Visit note: the applications team of a company that makes form-fit vacuum grippers.

They explain their gripper at customers' tables and want something to point at: a table-top demonstration model of a robot cell. They need one, with no repeat planned.

It has to show a robot arm with the gripper, three workpieces with different tops (one hollow, one peaked, one flat), and the vacuum line from the gripper through two in-line units to the vacuum generator. The audience must be able to trace that line by eye. The colours are fixed: gripper and hose dark blue, in-line units green and orange, generator light blue, the rest white or colourless. Nothing is lifted, so payload is nil, and there is no power or air at the table.

What they asked for:

- The presenter brings the gripper above any of the three workpieces with one finger, using no more than 3 N at the gripper. It stays there when released, and keeps its setting when the case stands on edge.
- It fits a carrying case of 350 x 210 x 250 mm inside, without being taken apart.
- It weighs no more than 1.5 kg, because it travels as hand luggage with a laptop.
- Visitors touch things. A push of 4 N on the gripper, sideways or down, must not break it or tip it over.
- It stays put on a smooth table while the gripper is moved, and doesn't scratch the table.
- No fasteners in view from the front or from above.
- The arm is the piece they expect to break. It must come off with one hand tool.

Use is indoors, at 10 to 30 °C.

They have about 1,200 euros for it, material and workshop hours together. How and where it is made is up to us.

## Design

**1. One movement, by hand**

The brief asks for three gripper positions, no power and a finger force below 3 N. Two layouts are possible.

- An arm with working shoulder, elbow and wrist. It needs three friction joints, whose pins and screws would show in the arm. The presenter would set three angles each time, and the hose would need slack at every joint.
- A rigid arm on a turning foot. One movement sweeps the gripper along a row of workpieces.

I take the second. Shoulder, elbow and wrist are only engraved. Without motors, wiring or hardware in the arm's joints, this also saves material and workshop hours.

**2. Placing everything on 300 x 180 mm**

The foot's axis stands 27 mm right of the base's middle and 37 mm behind it. The workpieces stand on a rail at the left, the in-line units and the generator at the right. The gripper's underside is 140 mm from the axis and 105 mm above the deck, about 70 mm above the tallest workpiece, so all three shapes stay in view.

Workpieces on an arc would all lie exactly under the gripper. A straight rail is simpler to mill, and its price is small: at the best angle the gripper's centre is 2, 7 and 8 mm off the front, middle and rear workpiece, and each is about 36 mm long in that direction.

The foot turns 60°, 40 to the rear and 20 to the front of its rest position. The workpieces lie at about -2, -15 and -29°. At both ends the gripper stays inside the base's outline, so the base sets the model's footprint.

**3. A foot that holds its setting and doesn't tip**

A ball bearing would turn freely and need a brake. A plain disc with a spring gives bearing and brake in one.

The disc should bear far out. With 4 N down on the gripper, a bearing edge of 10 mm radius would need 4 x 130 / 10 = 52 N of preload. At 35.4 mm radius it needs 4 x 104.6 / 35.4 = 12 N. So the foot is 71.7 mm across, in a 72 mm pocket 5 mm deep, and bears on a ring outside 31 mm radius.

A wave washer held at 1 mm gives 36 N/mm x 0.72 mm = 26 N.

- Friction at the ring, at an assumed coefficient of 0.2: 26 x 0.2 x 33 mm = 0.17 N m. With washer drag and weight it is about 0.23 N m, or 1.6 N at the gripper.
- On edge, the arm's overhang pulls with about 0.05 N m (roughly 65 g at 75 mm, with the gripper printed solid).
- The foot starts to lift at 26 x 35.4 / 104.6 = 8.8 N down on the gripper, or 26 x 35.4 / 139 = 6.6 N sideways at the gripper's rim. After 0.4 mm the penny washer meets a boss in the well, so the wave washer can't be flattened.

The foot is acetal, which slides on acrylic without a bush. A 10 mm lug under it runs in an arc groove and ends the travel while the hose is still slack. At 4 N on the gripper it takes 4 x 140 / 24 = 23 N.

**4. A base whose thickness is a sum**

From below: screw head 3 mm, penny washer 1.5, wave washer 1, web 3, clearance inside the bearing ring 0.5, pocket 5. That makes 14 mm, with the screw head flush with the underside.

White acrylic of this size weighs 30 x 18 x 1.4 cm x 1.19 = 900 g before pockets. Aluminium would weigh 2 kg and break the mass limit. Four rubber pads stand 1 mm proud.

**5. A clear arm from one plate**

The arm is cut and engraved by laser from 5 mm cast acrylic. Polycarbonate is tougher, but chars at a laser-cut edge. The upper arm is 130 mm between joint centres, the forearm 88.5 mm, and the elbow's top is 220 mm above the table.

Thickness follows from spring-back. I estimate that the gripper gives 3 mm per newton sideways, so it springs back about 5 mm on release. A 3 mm plate would give (5/3)³ = 4.6 times as much, some 23 mm, most of the 32 mm between workpieces.

The arm's tab plugs into a slot in the foot. Two M4 set screws from the rear press it against the slot's front wall. At 0.05 N m each gives about 0.05 / (0.2 x 0.004) = 63 N. Glue would be cheaper, but the arm has to come off.

The weak section is the tab beside its notch, 19 mm wide. A 4 N push at the gripper's rim gives 4 x 131.5 / (19 x 5² / 6) = 6.6 MPa in bending; twist comes on top. Cast acrylic breaks at around 70 MPa.

Sheet sold as 5 mm may measure 4.1 to 5.9. The arm is therefore cut and measured first, and the slots in foot and gripper are made to it.

**6. Gripper, hose and blocks**

The gripper is a rigid dummy, printed in blue PETG. A soft silicone cushion would need a mould for a single piece and has nothing to lift.

The hose is silicone, 5 mm outside and 2 mm inside. Its thick wall keeps it round in the tight bends at wrist and elbow. Six clear clips carry it along the arm, and each end is pushed into a hole that narrows to 4.5 mm and grips it.

The in-line units and the generator are painted beech. Wood screws and dowels hold in it without inserts, which saves money.

The generator's port faces left, and the short hose bows out to 88 - 68 = 20 mm beside the block. With the port at the rear, the generator would hide most of that hose from straight in front. The orange cylinder is 44 mm across and the green one 52, so a green rim of (52 - 44) / 2 = 4 mm shows from above. At equal widths the orange one would cover it.

**7. Making**

- Base and rail: white acrylic, milled from both sides.
- Foot: acetal, milled from both sides, drilled and tapped.
- Arm and clips: acrylic, laser-cut; annealed at 80 °C before cementing.
- Workpieces: 12 mm clear acrylic, laser-cut, drilled, blasted until frosted, annealed like the arm.
- Pegs: 3 mm acrylic rod, sawn.
- Gripper: filament-printed.
- Cylinders: beech, turned, drilled, painted.
- Generator: beech, sawn, milled, drilled, painted.
- Bought: shoulder screw, both washers, set screws, wood screws, pins, dowels, pads, hose.

**8. Assembly and service**

1. Lay the foot face down and the base over it. Drop in the wave washer, any shim and the penny washer, drive the shoulder screw until it seats, and stick on the pads.
2. Turn the base over. Glue in the pins, then the rail, pegs and workpieces.
3. Screw on the green cylinder and the generator from below. Dowel the orange cylinder on top.
4. With the arm flat, cement the clips and glue on the gripper.
5. Plug the arm in and tighten the set screws.
6. Push the long hose through the lowest clip into the gripper, then into the other clips and the orange cylinder, and the short one into the green cylinder and the generator.

To remove the arm, pull the hose from the orange cylinder, ease both set screws with a 2 mm hex key and lift.

**9. Check against the brief**

- Above all three workpieces: met, within 9 mm of centre.
- Finger force of 3 N: 1.6 N calculated, 2.2 N with the tightest washer fit. Friction is assumed, so to be tested.
- Stays put, also on edge: to be tested, after a spring-back of about 5 mm. The loosest fit leaves about 8 N of spring force, and 8 x 0.2 x 33 mm = 0.05 N m is barely the 0.05 needed. So the wave washer's fitted height must be measured before release, and any excess over 1 mm taken up by a shim of the penny washer's diameters between the two washers.
- Case of 350 x 210 x 250 mm: met, 300 x 180 x 220 mm at every angle.
- Mass of 1.5 kg: met by estimate, 1.25 kg.
- Push of 4 N, tipping: met by calculation. The worst case is a rearward push at the gripper's rim: 12.3 N x 65 / 149 = 5.4 N.
- Push of 4 N, breakage: to be tested. I estimate that the tab breaks at about 16 N.
- Stays put on the table: at a pad friction of 0.5 a sideways push at the gripper, well off the base's middle, swings the model round at about 4 N, against 2.2 N to turn the arm. To be tested on smooth tops.
- No fasteners in view: met from the front, to be tested from above. They sit below, inside or at the rear, but the tips of the set screws and the shoulder screw may show through the clear arm. If they do, its tab must be coated white.
- Arm off with one tool: met.
- Colours: met.
- Line traceable by eye: met from straight in front, where the short hose runs up to 20 mm left of the generator, and from straight above, where 4 mm of the green unit shows round the orange one; met, at seated eye height, from the left. At deck level the rail hides the short hose there.
- No scratches: met, only the rubber pads touch the table.
- 10 to 30 °C: met. Over 10 K the foot gains about 0.03 mm on its pocket, of 0.3 play.
- Price of 1,200 euros: not costed. Material and workshop hours must be added up before anything is ordered. The single hand movement, the one-plate arm, the beech blocks and the stock hardware serve it.

Weak spots: the gripper springs back about 5 mm, or 9 if the sheet measures only 4.1, the arm sways when touched, and the cushion neither reaches the workpieces nor takes their shape. With the loosest washer fit the foot lifts at about 3 N down or 2 N sideways, until the boss catches it; the shim cures this too. The spring-back stays open: the company has yet to say how much still counts as staying there. If 5 mm is too much, the arm needs thicker sheet; 6 mm would give 5 x (5/6)³ = 3 mm.

design.py (build123d, millimetres) builds the pieces and their assembly, and ends with product, the parts list, where each made piece names the folder of its shop programs. Its other words: bodies: what moves as one, the first standing still; joins: how the copies of a body hold; joints: a tree, each at 0 in the pose drawn; holds_by: the pair that keeps a setting, or hand, or load; flexible: thin and springy; stops: copies that meet at the end of a range; cables: drawn only; order: each copy with the way it comes from, and how far; show: about six seconds of the product at work; yearly: how many are made in a year; spec: the ratings, loads, sizes and flows of such a product; drives: what moves each axis; tools: tool points with their payload.

FILE: design.py
"""Table-top function model of a robot cell with a form-fitting vacuum gripper.

A clear one-piece arm with engraved joints is plugged into a round foot, which lies in
a pocket of the base. The model is passive: it has no drives, and its hoses carry no air."""
import math

from build123d import *


# Base
BASE_L, BASE_W, BASE_T = 300, 180, 14
CORNER_R = 2
EDGE = 0.4  # broken edges and lead-ins
PAD_D, PAD_H, PAD_SINK, PAD_INSET = 10, 3, 2, 18  # stick-on pads 10 x 3
PAD_RECESS_D = PAD_D + 0.6
BASE_Z = PAD_H - PAD_SINK
DECK_Z = BASE_Z + BASE_T

# The foot's hold-down: three bought parts in a well under the base
SCREW_D, SCREW_L, SCREW_HEAD_D, SCREW_HEAD_H, SCREW_KEY = 4, 6, 7, 3, 2  # shoulder screw 4 x 6, M3
M3, M3_CORE, SCREW_THREAD_L, SCREW_NECK_D, SCREW_NECK_L = 3, 2.5, 7, 2.2, 1.5
RETAINER_D, RETAINER_ID, RETAINER_T = 25, 5.3, 1.5  # penny washer M5
WAVE_ID, WAVE_OD, WAVE_T, WAVE_HIGH = 17.2, 24, 0.25, 1  # 1.72 high when free, 26 N as fitted

# Foot and pocket; heights are from the base's underside
FOOT_AT = (27, 37)
POCKET_D, FOOT_PROUD = 72, 6
FOOT_D = POCKET_D - 0.3  # the pocket's wall guides the foot
FOOT_Z = SCREW_HEAD_H + SCREW_L  # the screw's head ends flush with the underside
POCKET_DEPTH = BASE_T - FOOT_Z
FOOT_T = POCKET_DEPTH + FOOT_PROUD
LAND_ID, LAND_H = 62, 0.5  # the foot bears on a ring at its rim
BORE_D, WELL_D = SCREW_D + 0.5, RETAINER_D + 0.3  # the well centres both washers
WELL_DEPTH = SCREW_HEAD_H + RETAINER_T + WAVE_HIGH
BOSS_D, BOSS_H = 12, 0.6  # on the well's floor: if the foot tilts, the retainer meets it before the wave washer is flat
HEADING = 25  # the arm's plane from the base's long edge
SWING = (-40, 20)  # travel to the rear and to the front
STOP_D, STOP_H, STOP_R = 10, 3, 24  # a lug of the foot ends the travel while the hose is still slack
GROOVE_W, GROOVE_DEPTH = STOP_D + 1, STOP_H + 0.5

# Standard parts
M3_CLEAR = 3.4
M4, M4_CORE, SET_SCREW_L, SET_SCREW_TIP_D, SET_SCREW_KEY = 4, 3.3, 10, 2.5, 2  # ISO 4026, flat point
WOOD_D, WOOD_HEAD_D, WOOD_L, WOOD_SINK = 3, 6, 30, 0.3  # countersunk wood screw
WOOD_CSK_D = WOOD_HEAD_D + 2 * WOOD_SINK
PILOT_D, PILOT_DEPTH, WOOD_PITCH = 2.1, 18, 22
PIN_D, PIN_HOLE_D, PIN_L = 3, 3.2, 12  # ISO 2338
DOWEL_D, DOWEL_L, DOWEL_FLUTES, DOWEL_FLUTE_R, DOWEL_DEPTH, DOWEL_PITCH = 6, 30, 12, 0.4, 16, 22
HOSE_D = 5  # silicone hose 5 x 2, whose thick wall stays round in the bends at wrist and elbow
PORT_LEAD, PORT_GRIP_D, PORT_DEPTH = 4, 4.5, 12  # a hole of the hose's size, then one that squeezes it by 10%

# Arm, in its own plane, from the middle of the post's foot
# Cast sheet sold as 5 mm is 4.1 to 5.9 thick (ISO 7823-1). So the arm is cut first and measured at tab and tongue;
# ARM_T takes that size, and the foot and the gripper are made to it.
ARM_T = 5
POST_W, POST_H = 40, 61
TAB_W, TAB_L, TAB_ROOT_R = 30, 9, 1  # length and root fillets
UPPER_L, UPPER_ANGLE = 130, 110.5
FORE_L, FORE_ANGLE = 88.5, 193
STUB_L, STUB_ANGLE = 35.3, 262.5  # to the gripper's rim
SHOULDER_R = {"hub": 15, "link": 21.3, "ring": 26.3, "disc": 28.5}
ELBOW_R = {"hub": 7.7, "link": 10.2, "ring": 13.3, "disc": 16.2}
WRIST_R = {"hub": 4.4, "link": 6.2, "ring": 10.3, "disc": 12.2}
FORE_TIP_R = 6.8
FLARE_AT, FLANGE_W, TONGUE_W, TONGUE_L = 26.8, 18.4, 11.5, 22  # tongue's length
BLEND_R, FLARE_R, ROOT_R = 6, 1.5, 2
LINE_W, ENGRAVE = 0.6, 0.3

# The arm's socket in the foot: two set screws from the rear press the tab against the slot's front wall
SLOT_PLAY, RELIEF_D = 0.2, 2  # play and corner reliefs
SLOT_L, SLOT_W, SLOT_DEPTH = TAB_W + SLOT_PLAY, ARM_T + SLOT_PLAY, TAB_L + 0.5
SLOT_Y = SLOT_PLAY / 2  # all the play lies behind the tab
MOUTH_L, MOUTH_W, MOUTH_R = SLOT_L + 2 * TAB_ROOT_R + SLOT_PLAY, SLOT_W + 2 * EDGE, 1.2  # lead-in, which also clears the root fillets
BRIDGE_W, BRIDGE_SINK = 7, FOOT_T - SCREW_THREAD_L  # left standing in the slot for the shoulder screw's thread
NOTCH_W, NOTCH_H, NOTCH_R = BRIDGE_W + 4, TAB_L - BRIDGE_SINK + 1, 2  # the tab straddles the bridge, 1 clear of the screw's tip
SET_SCREW_PITCH, SET_SCREW_SINK = 18, 3.6
ACCESS_D, SET_THREAD_Y = M4 + 0.2, 15  # a plain hole from the rim, tapped from here to the slot

# Hose clips, of extruded sheet, which is 1.8 to 2.2 thick (ISO 7823-2)
CLIP_W, CLIP_H, CLIP_T, CLIP_R, CLIP_TIP_R = 11, 7.7, 2, 4.5, 0.8
CLIP_BORE, CLIP_MOUTH, CLIP_AXIS = HOSE_D + 0.1, 4.2, 4.5
SEAT_PLAY = 0.3  # engraved seat
HOSE_OFF = ARM_T / 2 - ENGRAVE + CLIP_AXIS  # hose axis from the plate's middle

# Gripper, from its rim down
GRIP_D, GRIP_H = 30.6, 29
GRIP_RIBS, GRIP_FOLDS = (12, 20.5), (7, 16.5)
GRIP_TOP_D, GRIP_RIM_R, GRIP_WAIST_D, GRIP_FOLD_R = 31, 1.2, 27.5, 2
GRIP_SOLE_D, GRIP_SOLE_AT, GRIP_SOLE_R = 24, 26.5, 3.5  # the dome below it
GRIP_MOUTH_D, GRIP_LIP = 21, 4
GRIP_ROOM_D, GRIP_PLAY, GRIP_HOSE_D, GRIP_HOSE_DEPTH = 23.6, 0.4, HOSE_D + 0.3, 21
GRIP_HOSE_LEAD, GRIP_HOSE_CONE = 14, 1  # from here the hose hole narrows and squeezes the hose as the ports do

# Rail and sample workpieces
RAIL_AT = (-104.5, 14)
RAIL_W, RAIL_L, RAIL_T, RAIL_R = 36, 105, 14, 2.5
RAIL_PIN_PITCH, RAIL_PIN_DEPTH = 88, 6.5
SAMPLE_T, SAMPLE_PITCH = 12, 32
SAMPLE_R, SAMPLE_AXIS = 18.3, 10.5  # the circle that forms both ends
FLAT_H = 18
HOLLOW_R, HOLLOW_LOW, HORN_R = 20, 9.7, 2
PEAK_LINE = [(-19, 13), (-11, 15), (-5.5, 19.5), (-1, 19.5), (9, 10), (14, 13), (19, 13.5)]
PEAK_R = 3
PEG_D, PEG_L, PEG_PITCH, PEG_DEPTH = 3, 6, 20, 3.5

# Stacked cylinders and vacuum generator
STACK_AT = (109, 44.5)
STACK_D, ORANGE_D, GREEN_H, ORANGE_H = 52, 44, 28, 26  # the orange one is narrower, so that a green rim shows from above
GREEN_EDGE_R = 1
GAP_H, GAP_D = 1, 38  # shadow gap under the orange cylinder
GREEN_PORT_Z, GREEN_PORT_ANGLE = 8, 205  # from the front, the port shows left of the generator
ORANGE_PORT_Z, ORANGE_PORT_ANGLE = 16, 187
CUBE_AT = (108.5, -37.5)
CUBE_W, CUBE_H = 41, 42
CUBE_PORT_Z = GREEN_PORT_Z  # in the left face, as the cube stands

ON_FLOOR = (Align.CENTER, Align.CENTER, Align.MIN)


def polar(origin, length, angle, across=0):
    """The point at that length and angle from origin, and so far to the left of that line."""
    return Vector(origin) + Vector(length, across).rotate(Axis.Z, angle)


SHOULDER = Vector(0, POST_H)
ELBOW = polar(SHOULDER, UPPER_L, UPPER_ANGLE)
WRIST = polar(ELBOW, FORE_L, FORE_ANGLE)
RIM = polar(WRIST, STUB_L, STUB_ANGLE)
# Each mock joint: centre, radii, and the angle, length and far radius of the link that leaves it
MOCK_JOINTS = [
    (SHOULDER, SHOULDER_R, UPPER_ANGLE, UPPER_L, ELBOW_R["ring"]),
    (ELBOW, ELBOW_R, FORE_ANGLE, FORE_L, FORE_TIP_R),
    (WRIST, WRIST_R, STUB_ANGLE, FLARE_AT, WRIST_R["link"]),
]
# Each clip: place and the angle of its hose, from shoulder to gripper
CLIPS = [
    (polar(SHOULDER, 31, UPPER_ANGLE, -6), UPPER_ANGLE),
    (polar(SHOULDER, 110.5, UPPER_ANGLE, -2), UPPER_ANGLE),
    (polar(ELBOW, 15, FORE_ANGLE), FORE_ANGLE),
    (polar(ELBOW, 74.5, FORE_ANGLE, 0.5), FORE_ANGLE),
    (polar(WRIST, 13, STUB_ANGLE), STUB_ANGLE),
    (polar(WRIST, 37.5, STUB_ANGLE), STUB_ANGLE),
]
PADS = [(sx * (BASE_L / 2 - PAD_INSET), sy * (BASE_W / 2 - PAD_INSET)) for sx in (-1, 1) for sy in (-1, 1)]
WOOD_PAIR = [(side * WOOD_PITCH / 2, 0) for side in (-1, 1)]
PILOTS = [Location((x, y, 0), (180, 0, 0)) for x, y in WOOD_PAIR]
# The generator stands a quarter turned, and its pair of screws with it, clear of the port
WOOD_SCREWS = [(STACK_AT[0] + d, STACK_AT[1]) for d, _ in WOOD_PAIR] + [(CUBE_AT[0], CUBE_AT[1] + d) for d, _ in WOOD_PAIR]
DOWELS = [(0, side * DOWEL_PITCH / 2) for side in (-1, 1)]
GREEN_DOWEL_HOLES = [Location((x, y, GREEN_H)) for x, y in DOWELS]
ORANGE_DOWEL_HOLES = [Location((x, y, 0), (180, 0, 0)) for x, y in DOWELS]
RAIL_PINS = [(0, side * RAIL_PIN_PITCH / 2) for side in (-1, 1)]
BASE_PINS = [(RAIL_AT[0] + x, RAIL_AT[1] + y) for x, y in RAIL_PINS]
PEG_PAIR = [side * PEG_PITCH / 2 for side in (-1, 1)]
RAIL_PEGS = [(x, row * SAMPLE_PITCH) for row in (-1, 0, 1) for x in PEG_PAIR]
PEG_HOLES = [Location((x, 0, 0), (90, 0, 0)) for x in PEG_PAIR]
SET_SCREWS = [Location((side * SET_SCREW_PITCH / 2, 0, FOOT_T - SET_SCREW_SINK), (-90, 0, 0)) for side in (-1, 1)]  # z points to the rear
STOP_PLAY = math.degrees((GROOVE_W - STOP_D) / 2 / STOP_R)
GROOVE_FROM, GROOVE_TO = HEADING + SWING[0] + STOP_PLAY, HEADING + SWING[1] - STOP_PLAY


def circles(part, radius, z):
    """The part's circular edges of that radius at that height."""
    return [e for e in part.edges().filter_by(GeomType.CIRCLE) if abs(e.radius - radius) < 1e-3 and abs(e.arc_center.Z - z) < 1e-3]


def make_base():
    with BuildPart() as base:
        with BuildSketch():
            RectangleRounded(BASE_L, BASE_W, CORNER_R)
        extrude(amount=BASE_T)
        chamfer(base.edges().filter_by(Plane.XY), EDGE)
        with BuildSketch(Plane.XY.offset(BASE_T)):  # the foot's pocket
            with Locations(FOOT_AT):
                Circle(POCKET_D / 2)
        extrude(amount=-POCKET_DEPTH, mode=Mode.SUBTRACT)
        with BuildSketch(Plane.XY.offset(FOOT_Z)):  # clear inside the land
            with Locations(FOOT_AT):
                Circle(LAND_ID / 2)
        extrude(amount=-LAND_H, mode=Mode.SUBTRACT)
        with Locations(Location((*FOOT_AT, 0), (180, 0, 0))):  # well
            CounterBoreHole(BORE_D / 2, WELL_D / 2, WELL_DEPTH - BOSS_H)
        with BuildSketch(Plane.XY.offset(WELL_DEPTH)):  # the wave washer's seat round the boss
            with Locations(FOOT_AT):
                Circle(WELL_D / 2)
                Circle(BOSS_D / 2, mode=Mode.SUBTRACT)
        extrude(amount=-BOSS_H, mode=Mode.SUBTRACT)
        chamfer(circles(base, POCKET_D / 2, BASE_T) + circles(base, WELL_D / 2, 0), EDGE)
        with BuildSketch(Plane.XY.offset(FOOT_Z)):  # stop groove
            with BuildLine() as track:
                CenterArc(FOOT_AT, STOP_R, GROOVE_FROM, GROOVE_TO - GROOVE_FROM)
            SlotArc(track.edge(), GROOVE_W)
        extrude(amount=-GROOVE_DEPTH, mode=Mode.SUBTRACT)
        with Locations(*[(x, y, BASE_T) for x, y in BASE_PINS]):
            Hole(PIN_HOLE_D / 2, RAIL_PIN_DEPTH)
        with Locations(*[Location((x, y, 0), (180, 0, 0)) for x, y in WOOD_SCREWS]):
            CounterSinkHole(M3_CLEAR / 2, WOOD_CSK_D / 2, counter_sink_angle=90)
        with Locations(*PADS):
            Cylinder(PAD_RECESS_D / 2, PAD_SINK, align=ON_FLOOR, mode=Mode.SUBTRACT)
    return base.part


def slot_shape():
    """The arm's slot from above; its corner reliefs lie under the post's shoulders."""
    with BuildSketch(mode=Mode.PRIVATE) as slot:
        with Locations((0, SLOT_Y)):
            Rectangle(SLOT_L, SLOT_W)
            with GridLocations(SLOT_L, SLOT_W - RELIEF_D, 2, 2):
                Circle(RELIEF_D / 2)
    return slot.sketch


def make_foot():
    """The disc's underside is z = 0, and the arm's slot runs along x."""
    top = Plane.XY.offset(FOOT_T)
    with BuildPart() as foot:
        Cylinder(FOOT_D / 2, FOOT_T, align=ON_FLOOR)
        with BuildSketch():  # stop lug
            with Locations((STOP_R, 0)):
                Circle(STOP_D / 2)
        extrude(amount=-STOP_H)
        chamfer(circles(foot, FOOT_D / 2, FOOT_T) + circles(foot, FOOT_D / 2, 0) + circles(foot, STOP_D / 2, -STOP_H), EDGE)
        with BuildSketch(top):
            add(slot_shape())
        extrude(amount=-BRIDGE_SINK, mode=Mode.SUBTRACT)
        with BuildSketch(top) as mortises:  # deeper on both sides of the bridge
            add(slot_shape())
            Rectangle(BRIDGE_W, FOOT_D, mode=Mode.SUBTRACT)
            fillet(mortises.vertices().sort_by(lambda v: abs(v.X))[:4], RELIEF_D / 2)
        extrude(amount=-SLOT_DEPTH, mode=Mode.SUBTRACT)
        with BuildSketch(top):  # lead-in
            with Locations((0, SLOT_Y)):
                RectangleRounded(MOUTH_L, MOUTH_W, MOUTH_R)
        extrude(amount=(SLOT_L - MOUTH_L) / 2, taper=45, mode=Mode.SUBTRACT)
        Hole(M3 / 2)  # for the shoulder screw
        with Locations(*SET_SCREWS):
            Cylinder(M4 / 2, SET_THREAD_Y, align=ON_FLOOR, mode=Mode.SUBTRACT)
            with Locations((0, 0, SET_THREAD_Y)):
                Cylinder(ACCESS_D / 2, FOOT_D / 2, align=ON_FLOOR, mode=Mode.SUBTRACT)
    return foot.part


def flank_angle(joint):
    """From a link's axis to where its flanks touch its round ends."""
    _, radii, _, length, far_r = joint
    return math.degrees(math.acos((radii["link"] - far_r) / length))


def link_shape(joint, grow=0):
    """The tapered link that leaves a mock joint, with its round end there."""
    centre, radii, angle, length, far_r = joint
    near_r, flank = radii["link"], flank_angle(joint)
    far = polar(centre, length, angle)
    with BuildSketch(mode=Mode.PRIVATE) as link:
        Polygon(polar(centre, near_r + grow, angle - flank), polar(far, far_r + grow, angle - flank),
                polar(far, far_r + grow, angle + flank), polar(centre, near_r + grow, angle + flank), align=None)
        with Locations(centre):
            Circle(near_r + grow)
    return link.sketch


def joint_lines(joint):
    """The three lines engraved at a mock joint: outer ring, link end and hub."""
    centre, radii = joint[:2]
    with BuildSketch(mode=Mode.PRIVATE) as lines:
        with Locations(centre):
            Circle(radii["ring"] + LINE_W / 2)
            Circle(radii["ring"] - LINE_W / 2, mode=Mode.SUBTRACT)
        add(link_shape(joint, LINE_W / 2))
        add(link_shape(joint, -LINE_W / 2), mode=Mode.SUBTRACT)
        with Locations(centre):
            Circle(radii["disc"] - LINE_W / 2, mode=Mode.INTERSECT)
            Circle(radii["hub"] + LINE_W / 2)
            Circle(radii["hub"] - LINE_W / 2, mode=Mode.SUBTRACT)
    return lines.sketch


def arm_outline():
    flare_end = FLARE_AT + FLANGE_W / 2 - WRIST_R["link"]
    half = [(0, WRIST_R["link"]), (FLARE_AT, WRIST_R["link"]), (flare_end, FLANGE_W / 2), (STUB_L, FLANGE_W / 2),
            (STUB_L, TONGUE_W / 2), (STUB_L + TONGUE_L - EDGE, TONGUE_W / 2), (STUB_L + TONGUE_L, TONGUE_W / 2 - EDGE)]
    stub = [polar(WRIST, along, STUB_ANGLE, side * across) for side in (-1, 1) for along, across in half[::-side]]
    with BuildSketch(mode=Mode.PRIVATE) as outline:
        for joint in MOCK_JOINTS[:2]:
            add(link_shape(joint))
        crook = polar(ELBOW, ELBOW_R["ring"], FORE_ANGLE, ELBOW_R["link"])  # inside the elbow, where the plate is stressed most
        fillet(outline.vertices().sort_by_distance(crook)[0], ROOT_R)
        Rectangle(POST_W, POST_H, align=(Align.CENTER, Align.MIN))
        Rectangle(TAB_W, TAB_L, align=(Align.CENTER, Align.MAX))
        fillet([outline.vertices().sort_by_distance((side * TAB_W / 2, 0))[0] for side in (-1, 1)], TAB_ROOT_R)
        with Locations((0, -TAB_L)):
            RectangleRounded(NOTCH_W, 2 * NOTCH_H, NOTCH_R, mode=Mode.SUBTRACT)
        chamfer(outline.vertices().group_by(Axis.Y)[0], EDGE)
        for joint in MOCK_JOINTS:
            with Locations(joint[0]):
                Circle(joint[1]["disc"])
        Polygon(*stub, align=None)
        blends = [polar(WRIST, -WRIST_R["disc"], FORE_ANGLE, side * FORE_TIP_R) for side in (-1, 1)]  # both sides of the wrist
        blends.append(polar(ELBOW, -ELBOW_R["link"], UPPER_ANGLE, -ELBOW_R["ring"]))  # the back of the elbow
        fillet([outline.vertices().sort_by_distance(p)[0] for p in blends], BLEND_R)
        fillet([outline.vertices().sort_by_distance(stub[k])[0] for k in (1, 2, -3, -2)], FLARE_R)
    return outline.sketch


def make_arm():
    """Lies flat about z = 0, the engraved face up."""
    with BuildPart() as arm:
        extrude(arm_outline(), amount=ARM_T / 2, both=True)
        with BuildSketch(Plane.XY.offset(ARM_T / 2)):
            for joint in MOCK_JOINTS:
                add(joint_lines(joint))
            with Locations(*[Location(at, angle) for at, angle in CLIPS]):
                Rectangle(CLIP_T + SEAT_PLAY, CLIP_W + SEAT_PLAY)
        extrude(amount=-ENGRAVE, mode=Mode.SUBTRACT)
    return arm.part


def make_clip():
    with BuildPart() as clip:
        with BuildSketch() as shape:
            Rectangle(CLIP_W, CLIP_H, align=(Align.CENTER, Align.MIN))
            fillet(shape.vertices().group_by(Axis.Y)[-1], CLIP_R)
            with Locations((0, CLIP_AXIS)):
                Circle(CLIP_BORE / 2, mode=Mode.SUBTRACT)
                Rectangle(CLIP_MOUTH, CLIP_H, align=(Align.CENTER, Align.MIN), mode=Mode.SUBTRACT)
            fillet(shape.vertices().filter_by(lambda v: abs(abs(v.X) - CLIP_MOUTH / 2) < 1e-3), CLIP_TIP_R)  # round horns lead the hose in
        extrude(amount=CLIP_T / 2, both=True)
    return clip.part


def make_gripper():
    """The rim is z = 0 and the cushion points to +z, as it is printed; the hose comes in at +y."""
    crest, waist, mouth, room = GRIP_D / 2, GRIP_WAIST_D / 2, GRIP_MOUTH_D / 2, GRIP_ROOM_D / 2
    (rib_1, rib_2), (fold_1, fold_2) = GRIP_RIBS, GRIP_FOLDS
    sole, shoulder = (GRIP_SOLE_D / 2, GRIP_SOLE_AT), GRIP_LIP + room - mouth
    with BuildPart() as gripper:
        with BuildSketch(Plane.XZ) as section:
            with BuildLine():
                Polyline((0, GRIP_H), (0, shoulder + room), (room, shoulder), (mouth, GRIP_LIP), (mouth, 0), (GRIP_TOP_D / 2, 0), (waist, fold_1))
                ThreePointArc((waist, fold_1), (crest, rib_1), (waist, fold_2))
                ThreePointArc((waist, fold_2), (crest, rib_2), sole)
                TangentArc((0, GRIP_H), sole, tangent=(1, 0))
            make_face()
            fillet([section.vertices().sort_by_distance((waist, z))[0] for z in GRIP_FOLDS], GRIP_FOLD_R)
            fillet(section.vertices().sort_by_distance(sole)[0], GRIP_SOLE_R)
            fillet(section.vertices().sort_by_distance((crest, 0))[0], GRIP_RIM_R)
        revolve(axis=Axis.Z)
        Box(TONGUE_W + GRIP_PLAY, ARM_T + GRIP_PLAY, TONGUE_L, align=ON_FLOOR, mode=Mode.SUBTRACT)
        with Locations((0, HOSE_OFF)):
            Cylinder(GRIP_HOSE_D / 2, GRIP_HOSE_LEAD, align=ON_FLOOR, mode=Mode.SUBTRACT)
            with Locations((0, 0, GRIP_HOSE_LEAD)):
                Cone(GRIP_HOSE_D / 2, PORT_GRIP_D / 2, GRIP_HOSE_CONE, align=ON_FLOOR, mode=Mode.SUBTRACT)
            Cylinder(PORT_GRIP_D / 2, GRIP_HOSE_DEPTH, align=ON_FLOOR, mode=Mode.SUBTRACT)
    return gripper.part


def make_rail():
    with BuildPart() as rail:
        with BuildSketch():
            RectangleRounded(RAIL_W, RAIL_L, RAIL_R)
        extrude(amount=RAIL_T)
        chamfer(rail.edges().filter_by(Plane.XY), EDGE)
        with Locations(*RAIL_PINS):
            Cylinder(PIN_HOLE_D / 2, RAIL_PIN_DEPTH, align=ON_FLOOR, mode=Mode.SUBTRACT)
        with Locations(*[(x, y, RAIL_T) for x, y in RAIL_PEGS]):
            Hole(PIN_HOLE_D / 2, PEG_DEPTH)
    return rail.part


def sample_blank():
    """What the three workpieces share: a circle with a flat to stand on."""
    with BuildSketch(mode=Mode.PRIVATE) as blank:
        with Locations((0, SAMPLE_AXIS)):
            Circle(SAMPLE_R)
        split(bisect_by=Plane.XZ, keep=Keep.BOTTOM)
    return blank.sketch


def sample(profile):
    """A workpiece lying flat about z = 0, with two peg holes in the edge that it stands on."""
    with BuildPart() as piece:
        extrude(profile, amount=SAMPLE_T / 2, both=True)
        with Locations(*PEG_HOLES):
            Hole(PIN_HOLE_D / 2, PEG_DEPTH)
    return piece.part


def make_hollow_sample():
    with BuildSketch() as profile:
        add(sample_blank())
        with Locations((0, HOLLOW_LOW + HOLLOW_R)):
            Circle(HOLLOW_R, mode=Mode.SUBTRACT)
        fillet(profile.vertices().group_by(Axis.Y)[-1], HORN_R)
    return sample(profile.sketch)


def make_peaked_sample():
    with BuildSketch() as profile:
        add(sample_blank())
        Polygon((PEAK_LINE[0][0], 0), (PEAK_LINE[-1][0], 0), *PEAK_LINE[::-1], align=None, mode=Mode.INTERSECT)
        fillet(profile.vertices().group_by(Axis.Y)[-1], PEAK_R)
    return sample(profile.sketch)


def make_flat_sample():
    with BuildSketch() as profile:
        add(sample_blank())
        Rectangle(3 * SAMPLE_R, 2 * FLAT_H, mode=Mode.INTERSECT)
    return sample(profile.sketch)


def make_peg():
    with BuildPart() as peg:
        Cylinder(PEG_D / 2, PEG_L)
    return peg.part


def port(radius, height, angle):
    """The mouth of a hose hole in an upright wall, with z pointing outward."""
    return Plane(polar((0, 0, height), radius, angle), z_dir=polar((0, 0), 1, angle)).location


GREEN_PORT = port(STACK_D / 2, GREEN_PORT_Z, GREEN_PORT_ANGLE)
ORANGE_PORT = port(ORANGE_D / 2, ORANGE_PORT_Z, ORANGE_PORT_ANGLE)
CUBE_PORT = port(CUBE_W / 2, CUBE_PORT_Z, 90)


def make_green_cylinder():
    with BuildPart() as green:
        Cylinder(STACK_D / 2, GREEN_H, align=ON_FLOOR)
        fillet(circles(green, STACK_D / 2, GREEN_H), GREEN_EDGE_R)
        with Locations(*GREEN_DOWEL_HOLES):
            Hole(DOWEL_D / 2, DOWEL_DEPTH)
        with Locations(*PILOTS):
            Hole(PILOT_D / 2, PILOT_DEPTH)
        with Locations(GREEN_PORT):
            CounterBoreHole(PORT_GRIP_D / 2, HOSE_D / 2, PORT_LEAD, PORT_DEPTH)
    return green.part


def make_orange_cylinder():
    with BuildPart() as orange:
        Cylinder(GAP_D / 2, GAP_H, align=ON_FLOOR)
        with Locations((0, 0, GAP_H)):
            Cylinder(ORANGE_D / 2, ORANGE_H, align=ON_FLOOR)
        with Locations(*ORANGE_DOWEL_HOLES):
            Hole(DOWEL_D / 2, DOWEL_DEPTH)
        with Locations(ORANGE_PORT):
            CounterBoreHole(PORT_GRIP_D / 2, HOSE_D / 2, PORT_LEAD, PORT_DEPTH)
    return orange.part


def make_cube():
    with BuildPart() as cube:
        Box(CUBE_W, CUBE_W, CUBE_H, align=ON_FLOOR)
        with Locations(*PILOTS):
            Hole(PILOT_D / 2, PILOT_DEPTH)
        with Locations(CUBE_PORT):
            CounterBoreHole(PORT_GRIP_D / 2, HOSE_D / 2, PORT_LEAD, PORT_DEPTH)
    return cube.part


# Bought parts


def make_rail_pin():
    with BuildPart() as pin:
        Cylinder(PIN_D / 2, PIN_L, align=ON_FLOOR)
        chamfer(pin.edges().filter_by(GeomType.CIRCLE), 0.3)
    return pin.part


def make_shoulder_screw():
    """The shoulder's end is z = 0; it seats on the foot and so sets the wave washer's height."""
    top = SCREW_L + SCREW_HEAD_H
    with BuildPart() as screw:
        with BuildSketch(Plane.XZ):
            Polygon((0, top), (0, -SCREW_THREAD_L), (M3 / 2, -SCREW_THREAD_L), (M3 / 2, -SCREW_NECK_L), (SCREW_NECK_D / 2, -SCREW_NECK_L),
                    (SCREW_NECK_D / 2, 0), (SCREW_D / 2, 0), (SCREW_D / 2, SCREW_L), (SCREW_HEAD_D / 2, SCREW_L), (SCREW_HEAD_D / 2, top), align=None)
        revolve(axis=Axis.Z)
        chamfer(circles(screw, SCREW_HEAD_D / 2, top) + circles(screw, M3 / 2, -SCREW_THREAD_L), 0.3)
        with BuildSketch(Plane.XY.offset(top)):
            RegularPolygon(SCREW_KEY / 2, 6, major_radius=False)
        extrude(amount=-SCREW_HEAD_H / 2, mode=Mode.SUBTRACT)
    return screw.part


def make_set_screw():
    """The socket end is z = 0."""
    with BuildPart() as screw:
        with BuildSketch():
            Circle(M4 / 2)
        extrude(amount=-SET_SCREW_L)
        chamfer(circles(screw, M4 / 2, -SET_SCREW_L), (M4 - SET_SCREW_TIP_D) / 2)
        with BuildSketch():
            RegularPolygon(SET_SCREW_KEY / 2, 6, major_radius=False)
        extrude(amount=-SET_SCREW_KEY, mode=Mode.SUBTRACT)
    return screw.part


def make_wood_screw():
    with BuildPart() as screw:
        with BuildSketch(Plane.XZ):
            Polygon((0, 0), (0, -WOOD_L), (0.1, -WOOD_L), (WOOD_D / 2, 1.2 * WOOD_D - WOOD_L),
                    (WOOD_D / 2, (WOOD_D - WOOD_HEAD_D) / 2), (WOOD_HEAD_D / 2, 0), align=None)
        revolve(axis=Axis.Z)
        with BuildSketch():  # cross recess
            Rectangle(WOOD_D, 0.6)
            Rectangle(0.6, WOOD_D)
        extrude(amount=-1, mode=Mode.SUBTRACT)
    return screw.part


def make_retainer():
    with BuildPart() as washer:
        Cylinder(RETAINER_D / 2, RETAINER_T, align=ON_FLOOR)
        Hole(RETAINER_ID / 2)
    return washer.part


def make_wave_washer():
    """Three waves, at the working height."""
    wave = (WAVE_HIGH - WAVE_T) / 2
    rims = [Edge.make_spline([polar((0, 0, wave * (1 + math.cos(math.radians(3 * a)))), d / 2, a) for a in range(0, 360, 10)], periodic=True)
            for d in (WAVE_ID, WAVE_OD)]
    with BuildPart() as washer:
        extrude(Face.make_surface_from_curves(*rims), amount=WAVE_T, dir=(0, 0, 1))
    return washer.part


def make_dowel():
    with BuildPart() as dowel:
        Cylinder(DOWEL_D / 2, DOWEL_L)
        chamfer(dowel.edges().filter_by(GeomType.CIRCLE), 1)
        with PolarLocations(DOWEL_D / 2, DOWEL_FLUTES, start_angle=180 / DOWEL_FLUTES):
            Cylinder(DOWEL_FLUTE_R, DOWEL_L, mode=Mode.SUBTRACT)
    return dowel.part


def make_pad():
    with BuildPart() as pad:
        with BuildSketch():
            Circle(PAD_D / 2)
        extrude(amount=-PAD_H, taper=15)
    return pad.part


# Where the groups stand
UPSIDE_DOWN = Rot(180, 0, 0)
UPRIGHT = Rot(90, 0, 0)
PIVOT = Location((*FOOT_AT, BASE_Z), HEADING)
FOOT = PIVOT * Pos(0, 0, FOOT_Z)
ARM = FOOT * Pos(0, 0, FOOT_T) * UPRIGHT
GRIPPER = ARM * Location(RIM, STUB_ANGLE + 90) * UPRIGHT
RAIL = Pos(*RAIL_AT, DECK_Z)
GREEN = Pos(*STACK_AT, DECK_Z)
ORANGE = GREEN * Pos(0, 0, GREEN_H)
CUBE = Location((*CUBE_AT, DECK_Z), 90)  # turned, so that its port faces left

if __name__ == "__main__":
    clip, peg, pad, dowel = make_clip(), make_peg(), make_pad(), make_dowel()
    rail_pin, set_screw, wood_screw = make_rail_pin(), make_set_screw(), make_wood_screw()
    assembly = Compound(children=[
        Pos(0, 0, BASE_Z) * make_base(),  # Base-1
        *[Pos(x, y, PAD_H) * pad for x, y in PADS],  # Pad
        FOOT * make_foot(),  # Foot-1
        PIVOT * Pos(0, 0, WELL_DEPTH - WAVE_HIGH) * make_wave_washer(),  # Wave washer-1
        PIVOT * Pos(0, 0, SCREW_HEAD_H) * make_retainer(),  # Retainer-1
        FOOT * UPSIDE_DOWN * make_shoulder_screw(),  # Retainer screw-1
        *[FOOT * place * Pos(0, 0, ARM_T / 2 + SET_SCREW_L) * set_screw for place in SET_SCREWS],  # Set screw
        ARM * make_arm(),  # Arm-1
        *[ARM * Pos(0, 0, ARM_T / 2 - ENGRAVE) * Location(at, angle + 90) * UPRIGHT * clip for at, angle in CLIPS],  # Hose clip
        GRIPPER * make_gripper(),  # Gripper-1
        RAIL * make_rail(),  # Rail-1
        *[Pos(x, y, DECK_Z - PIN_L / 2) * rail_pin for x, y in BASE_PINS],  # Rail pin
        *[RAIL * Pos(x, y, RAIL_T) * peg for x, y in RAIL_PEGS],  # Peg
        RAIL * Pos(0, -SAMPLE_PITCH, RAIL_T) * UPRIGHT * make_hollow_sample(),  # Hollow workpiece-1
        RAIL * Pos(0, 0, RAIL_T) * UPRIGHT * make_peaked_sample(),  # Peaked workpiece-1
        RAIL * Pos(0, SAMPLE_PITCH, RAIL_T) * UPRIGHT * make_flat_sample(),  # Flat workpiece-1
        GREEN * make_green_cylinder(),  # Green cylinder-1
        *[ORANGE * Pos(x, y) * dowel for x, y in DOWELS],  # Dowel
        ORANGE * make_orange_cylinder(),  # Orange cylinder-1
        CUBE * make_cube(),  # Generator cube-1
        *[Pos(x, y, BASE_Z + WOOD_SINK) * UPSIDE_DOWN * wood_screw for x, y in WOOD_SCREWS],  # Wood screw
    ])


def point(place, *at):
    return [round(v, 2) for v in (place * Pos(*at)).position]


def way(place, *along):
    return [round(v, 3) for v in ((place * Pos(*along)).position - place.position).normalized()]


def on_arm(at, angle, off=HOSE_OFF, out=0):
    """A point of the long hose in front of the plate, its angle there, and its slope away from the plate."""
    x, y = tuple(at)[:2]
    return ["arm", point(ARM, x, y, off), way(ARM, *polar((0, 0, out), 1, angle))]


def in_port(place, depth, sense):
    return ["frame", point(place, 0, 0, -depth), way(place, 0, 0, sense)]


def copies(name, count):
    return [f"{name}-{k + 1}" for k in range(count)]


# From the orange cylinder through the slack loop, then up the arm through the clips and into the gripper
LONG_HOSE = [
    in_port(ORANGE * ORANGE_PORT, PORT_DEPTH - 1, 1), in_port(ORANGE * ORANGE_PORT, 0, 1),
    on_arm((-4, 30), 177, 19, -0.3), on_arm((-19.5, 47), 92, 11.5, -0.25), on_arm((-8, 72.5), 60),
    on_arm(CLIPS[0][0], 100), on_arm((-20, 125), 119), on_arm(CLIPS[1][0], 96),
    on_arm((-38, 179.5), 118), on_arm((-46, 184), 172), on_arm(CLIPS[2][0], 200), on_arm((-95, 168.5), 194),
    on_arm(CLIPS[3][0], 176), on_arm((-129.5, 167.5), 178), on_arm((-136.5, 160.5), 272),
    on_arm(CLIPS[4][0], 280), on_arm(polar(WRIST, 23, STUB_ANGLE, 0.5), 260), on_arm(*CLIPS[5]),
    on_arm(polar(RIM, GRIP_HOSE_DEPTH - 1, STUB_ANGLE), STUB_ANGLE),
]
# From the green cylinder to the generator
SHORT_HOSE = [
    in_port(GREEN * GREEN_PORT, PORT_DEPTH - 1, 1), in_port(GREEN * GREEN_PORT, 0, 1),
    ["frame", [73, 22.5, DECK_Z + GREEN_PORT_Z], [-0.54, -0.84, 0]], ["frame", [68, -5.5, DECK_Z + GREEN_PORT_Z], [0, -1, 0]],
    ["frame", [74, -31.5, DECK_Z + CUBE_PORT_Z], [0.7, -0.7, 0]],
    in_port(CUBE * CUBE_PORT, 0, -1), in_port(CUBE * CUBE_PORT, PORT_DEPTH - 1, -1),
]
UP, DOWN = [0, 0, 1], [0, 0, -1]
SAMPLES = ["Hollow workpiece-1", "Peaked workpiece-1", "Flat workpiece-1"]
# The swivel's angles at which the gripper hangs over the middle and the rear workpiece
OVER_MIDDLE, OVER_REAR = [round(math.degrees(math.atan2(FOOT_AT[1] - RAIL_AT[1] - y, FOOT_AT[0] - RAIL_AT[0]))) - HEADING for y in (0, SAMPLE_PITCH)]

product = {
    "name": "Function model of a robot cell with a form-fit vacuum gripper",
    "yearly": 1,
    "pieces": {
        "Base": {"folder": "base", "material": "acrylic", "finish": "#f6f6f4 plastic"},
        "Foot": {"folder": "foot", "material": "acetal (POM)", "finish": "#f6f6f4 plastic"},  # runs on the acrylic base without a bush
        "Arm": {"folder": "arm", "material": "acrylic", "finish": "clear"},
        "Hose clip": {"folder": "hose_clip", "material": "acrylic", "finish": "clear"},
        "Gripper": {"folder": "gripper", "material": "PETG", "finish": "#1238b0 plastic"},
        "Rail": {"folder": "rail", "material": "acrylic", "finish": "#f6f6f4 plastic"},
        # The workpieces are clear acrylic, blasted until frosted
        "Hollow workpiece": {"folder": "hollow_workpiece", "material": "acrylic", "finish": "#dcd7da plastic"},
        "Peaked workpiece": {"folder": "peaked_workpiece", "material": "acrylic", "finish": "#dcd7da plastic"},
        "Flat workpiece": {"folder": "flat_workpiece", "material": "acrylic", "finish": "#dcd7da plastic"},
        "Peg": {"folder": "peg", "material": "acrylic", "finish": "clear"},
        "Green cylinder": {"folder": "green_cylinder", "material": "beech", "finish": "#6cb82e paint"},
        "Orange cylinder": {"folder": "orange_cylinder", "material": "beech", "finish": "#f56e0a paint"},
        "Generator cube": {"folder": "generator_cube", "material": "beech", "finish": "#1496d8 paint"},
        "Pad": {"bought": "FOOT 10x3"},
        "Rail pin": {"bought": "ISO2338 3x12"},
        "Set screw": {"bought": f"ISO4026 M{M4}x{SET_SCREW_L}"},
        "Wood screw": {"bought": "WOOD 3x30"},
        "Retainer screw": {"bought": "shoulder screw 4 x 6, M3, 12.9, with locking patch", "material": "alloy steel 12.9", "finish": "blackened steel", "grams": 1.7,
                           "threads": [{"male": True, "d": M3, "pitch": 0.5, "from": [0, 0, -SCREW_NECK_L], "to": [0, 0, -SCREW_THREAD_L]}]},
        "Retainer": {"bought": "large or penny washer M5, 25 x 1.5, zinc steel", "material": "mild steel", "finish": "zinc steel", "grams": 5.52},
        "Wave washer": {"bought": "wave spring washer 17 x 24 x 0.25, for 17 mm shaft, 30 N", "material": "spring steel",
                        "finish": "bright steel", "grams": 0.432, "flexible": True},
        "Dowel": {"bought": "wood dowel 6 x 30, beech, fluted", "material": "beech", "finish": "beech", "grams": 0.56},
    },
    "bodies": {
        "frame": ["Base-1"],
        "arm": ["Foot-1", "Retainer screw-1", *copies("Set screw", 2), "Arm-1", *copies("Hose clip", 6), "Gripper-1"],
    },
    # Glue is gap-filling acrylic cement between acrylic pieces, epoxy on the gripper and the steel pins, wood glue on the dowels,
    # and the pads' own adhesive. Both washers are captive in the well. The arm isn't glued: it lifts out once the set screws are eased.
    "joins": [
        ["Gripper-1", "Arm-1", "glue"],
        *[[name, "Arm-1", "glue"] for name in copies("Hose clip", 6)],
        *[[name, "Base-1", "glue"] for name in ["Rail-1", *copies("Rail pin", 2), *copies("Pad", 4)]],
        *[[name, "Rail-1", "glue"] for name in SAMPLES + copies("Peg", 6)],
        *[[name, SAMPLES[k // 2], "glue"] for k, name in enumerate(copies("Peg", 6))],
        *[[name, block, "glue"] for name in copies("Dowel", 2) for block in ("Green cylinder-1", "Orange cylinder-1")],
    ],
    # The wave washer presses the foot on its land, and their friction keeps the setting.
    "joints": [{"name": "swivel", "type": "hinge", "on": "frame", "moves": "arm", "at": point(FOOT, 0, 0, 0), "axis": UP,
                "range": list(SWING), "holds_by": ["Foot-1", "Base-1"]}],
    "stops": [{"joint": "swivel", "at": end, "between": ["Foot-1", "Base-1"]} for end in SWING],
    "drives": [],  # the swivel is turned by hand
    "tools": [{"on": "Gripper-1", "at": point(GRIPPER, 0, 0, GRIP_H), "payload_kg": 0}],  # the gripper is a rigid dummy
    # No supply rails, motors, sensors or boards. The two lines are no cables but silicone hoses 5 x 2 that carry no air;
    # they are pushed into their holes and clips after the last step of the order
    "cables": [{"d": HOSE_D, "finish": "#0c2490 rubber", "through": hose} for hose in (LONG_HOSE, SHORT_HOSE)],
    "order": [
        # Built face down: the base is laid over the foot, whose lug keeps it from turning, and the washers drop into their well
        {"group": "stand", "steps": [
            {"put": ["Foot-1"]},
            {"put": ["Base-1"], "from": DOWN, "travel": 15},
            {"put": ["Wave washer-1"], "from": DOWN, "travel": 15},
            {"put": ["Retainer-1"], "from": DOWN, "travel": 15},
            {"put": ["Retainer screw-1"], "from": DOWN, "travel": 20},  # seated with 0.1 N m over the patch's drag
            {"put": copies("Pad", 4), "from": DOWN, "travel": 10},
        ]},
        {"put": ["@stand"]},
        {"put": copies("Rail pin", 2), "from": UP, "travel": 15},
        {"put": ["Rail-1"], "from": UP, "travel": 20},
        {"put": copies("Peg", 6), "from": UP, "travel": 10},
        {"put": SAMPLES, "from": UP, "travel": 20},
        {"put": ["Green cylinder-1", "Generator cube-1"], "from": UP, "travel": 20},
        {"put": copies("Wood screw", 4), "from": DOWN, "travel": 35},
        {"put": copies("Dowel", 2), "from": UP, "travel": 25},
        {"put": ["Orange cylinder-1"], "from": UP, "travel": 25},
        {"group": "robot", "steps": [
            {"put": ["Arm-1"]},
            {"put": copies("Hose clip", 6), "from": way(ARM, *UP), "travel": 15},
            {"put": ["Gripper-1"], "from": way(GRIPPER, *UP), "travel": 30},
        ]},
        {"put": ["@robot"], "from": UP, "travel": 30},
        {"put": copies("Set screw", 2), "from": way(FOOT, 0, 1, 0), "travel": 40},  # finger-tight, 0.05 N m: 60 N each
    ],
    "show": [
        {"move": {"swivel": OVER_MIDDLE}, "seconds": 1},
        {"move": {"swivel": OVER_REAR}, "seconds": 1},
        {"move": {"swivel": SWING[0]}, "seconds": 0.8},
        {"move": {"swivel": SWING[1]}, "seconds": 2.2},
        {"move": {"swivel": 0}, "seconds": 1},
    ],
    "spec": {"size": [BASE_L, BASE_W, 220], "grams": 1250},
}
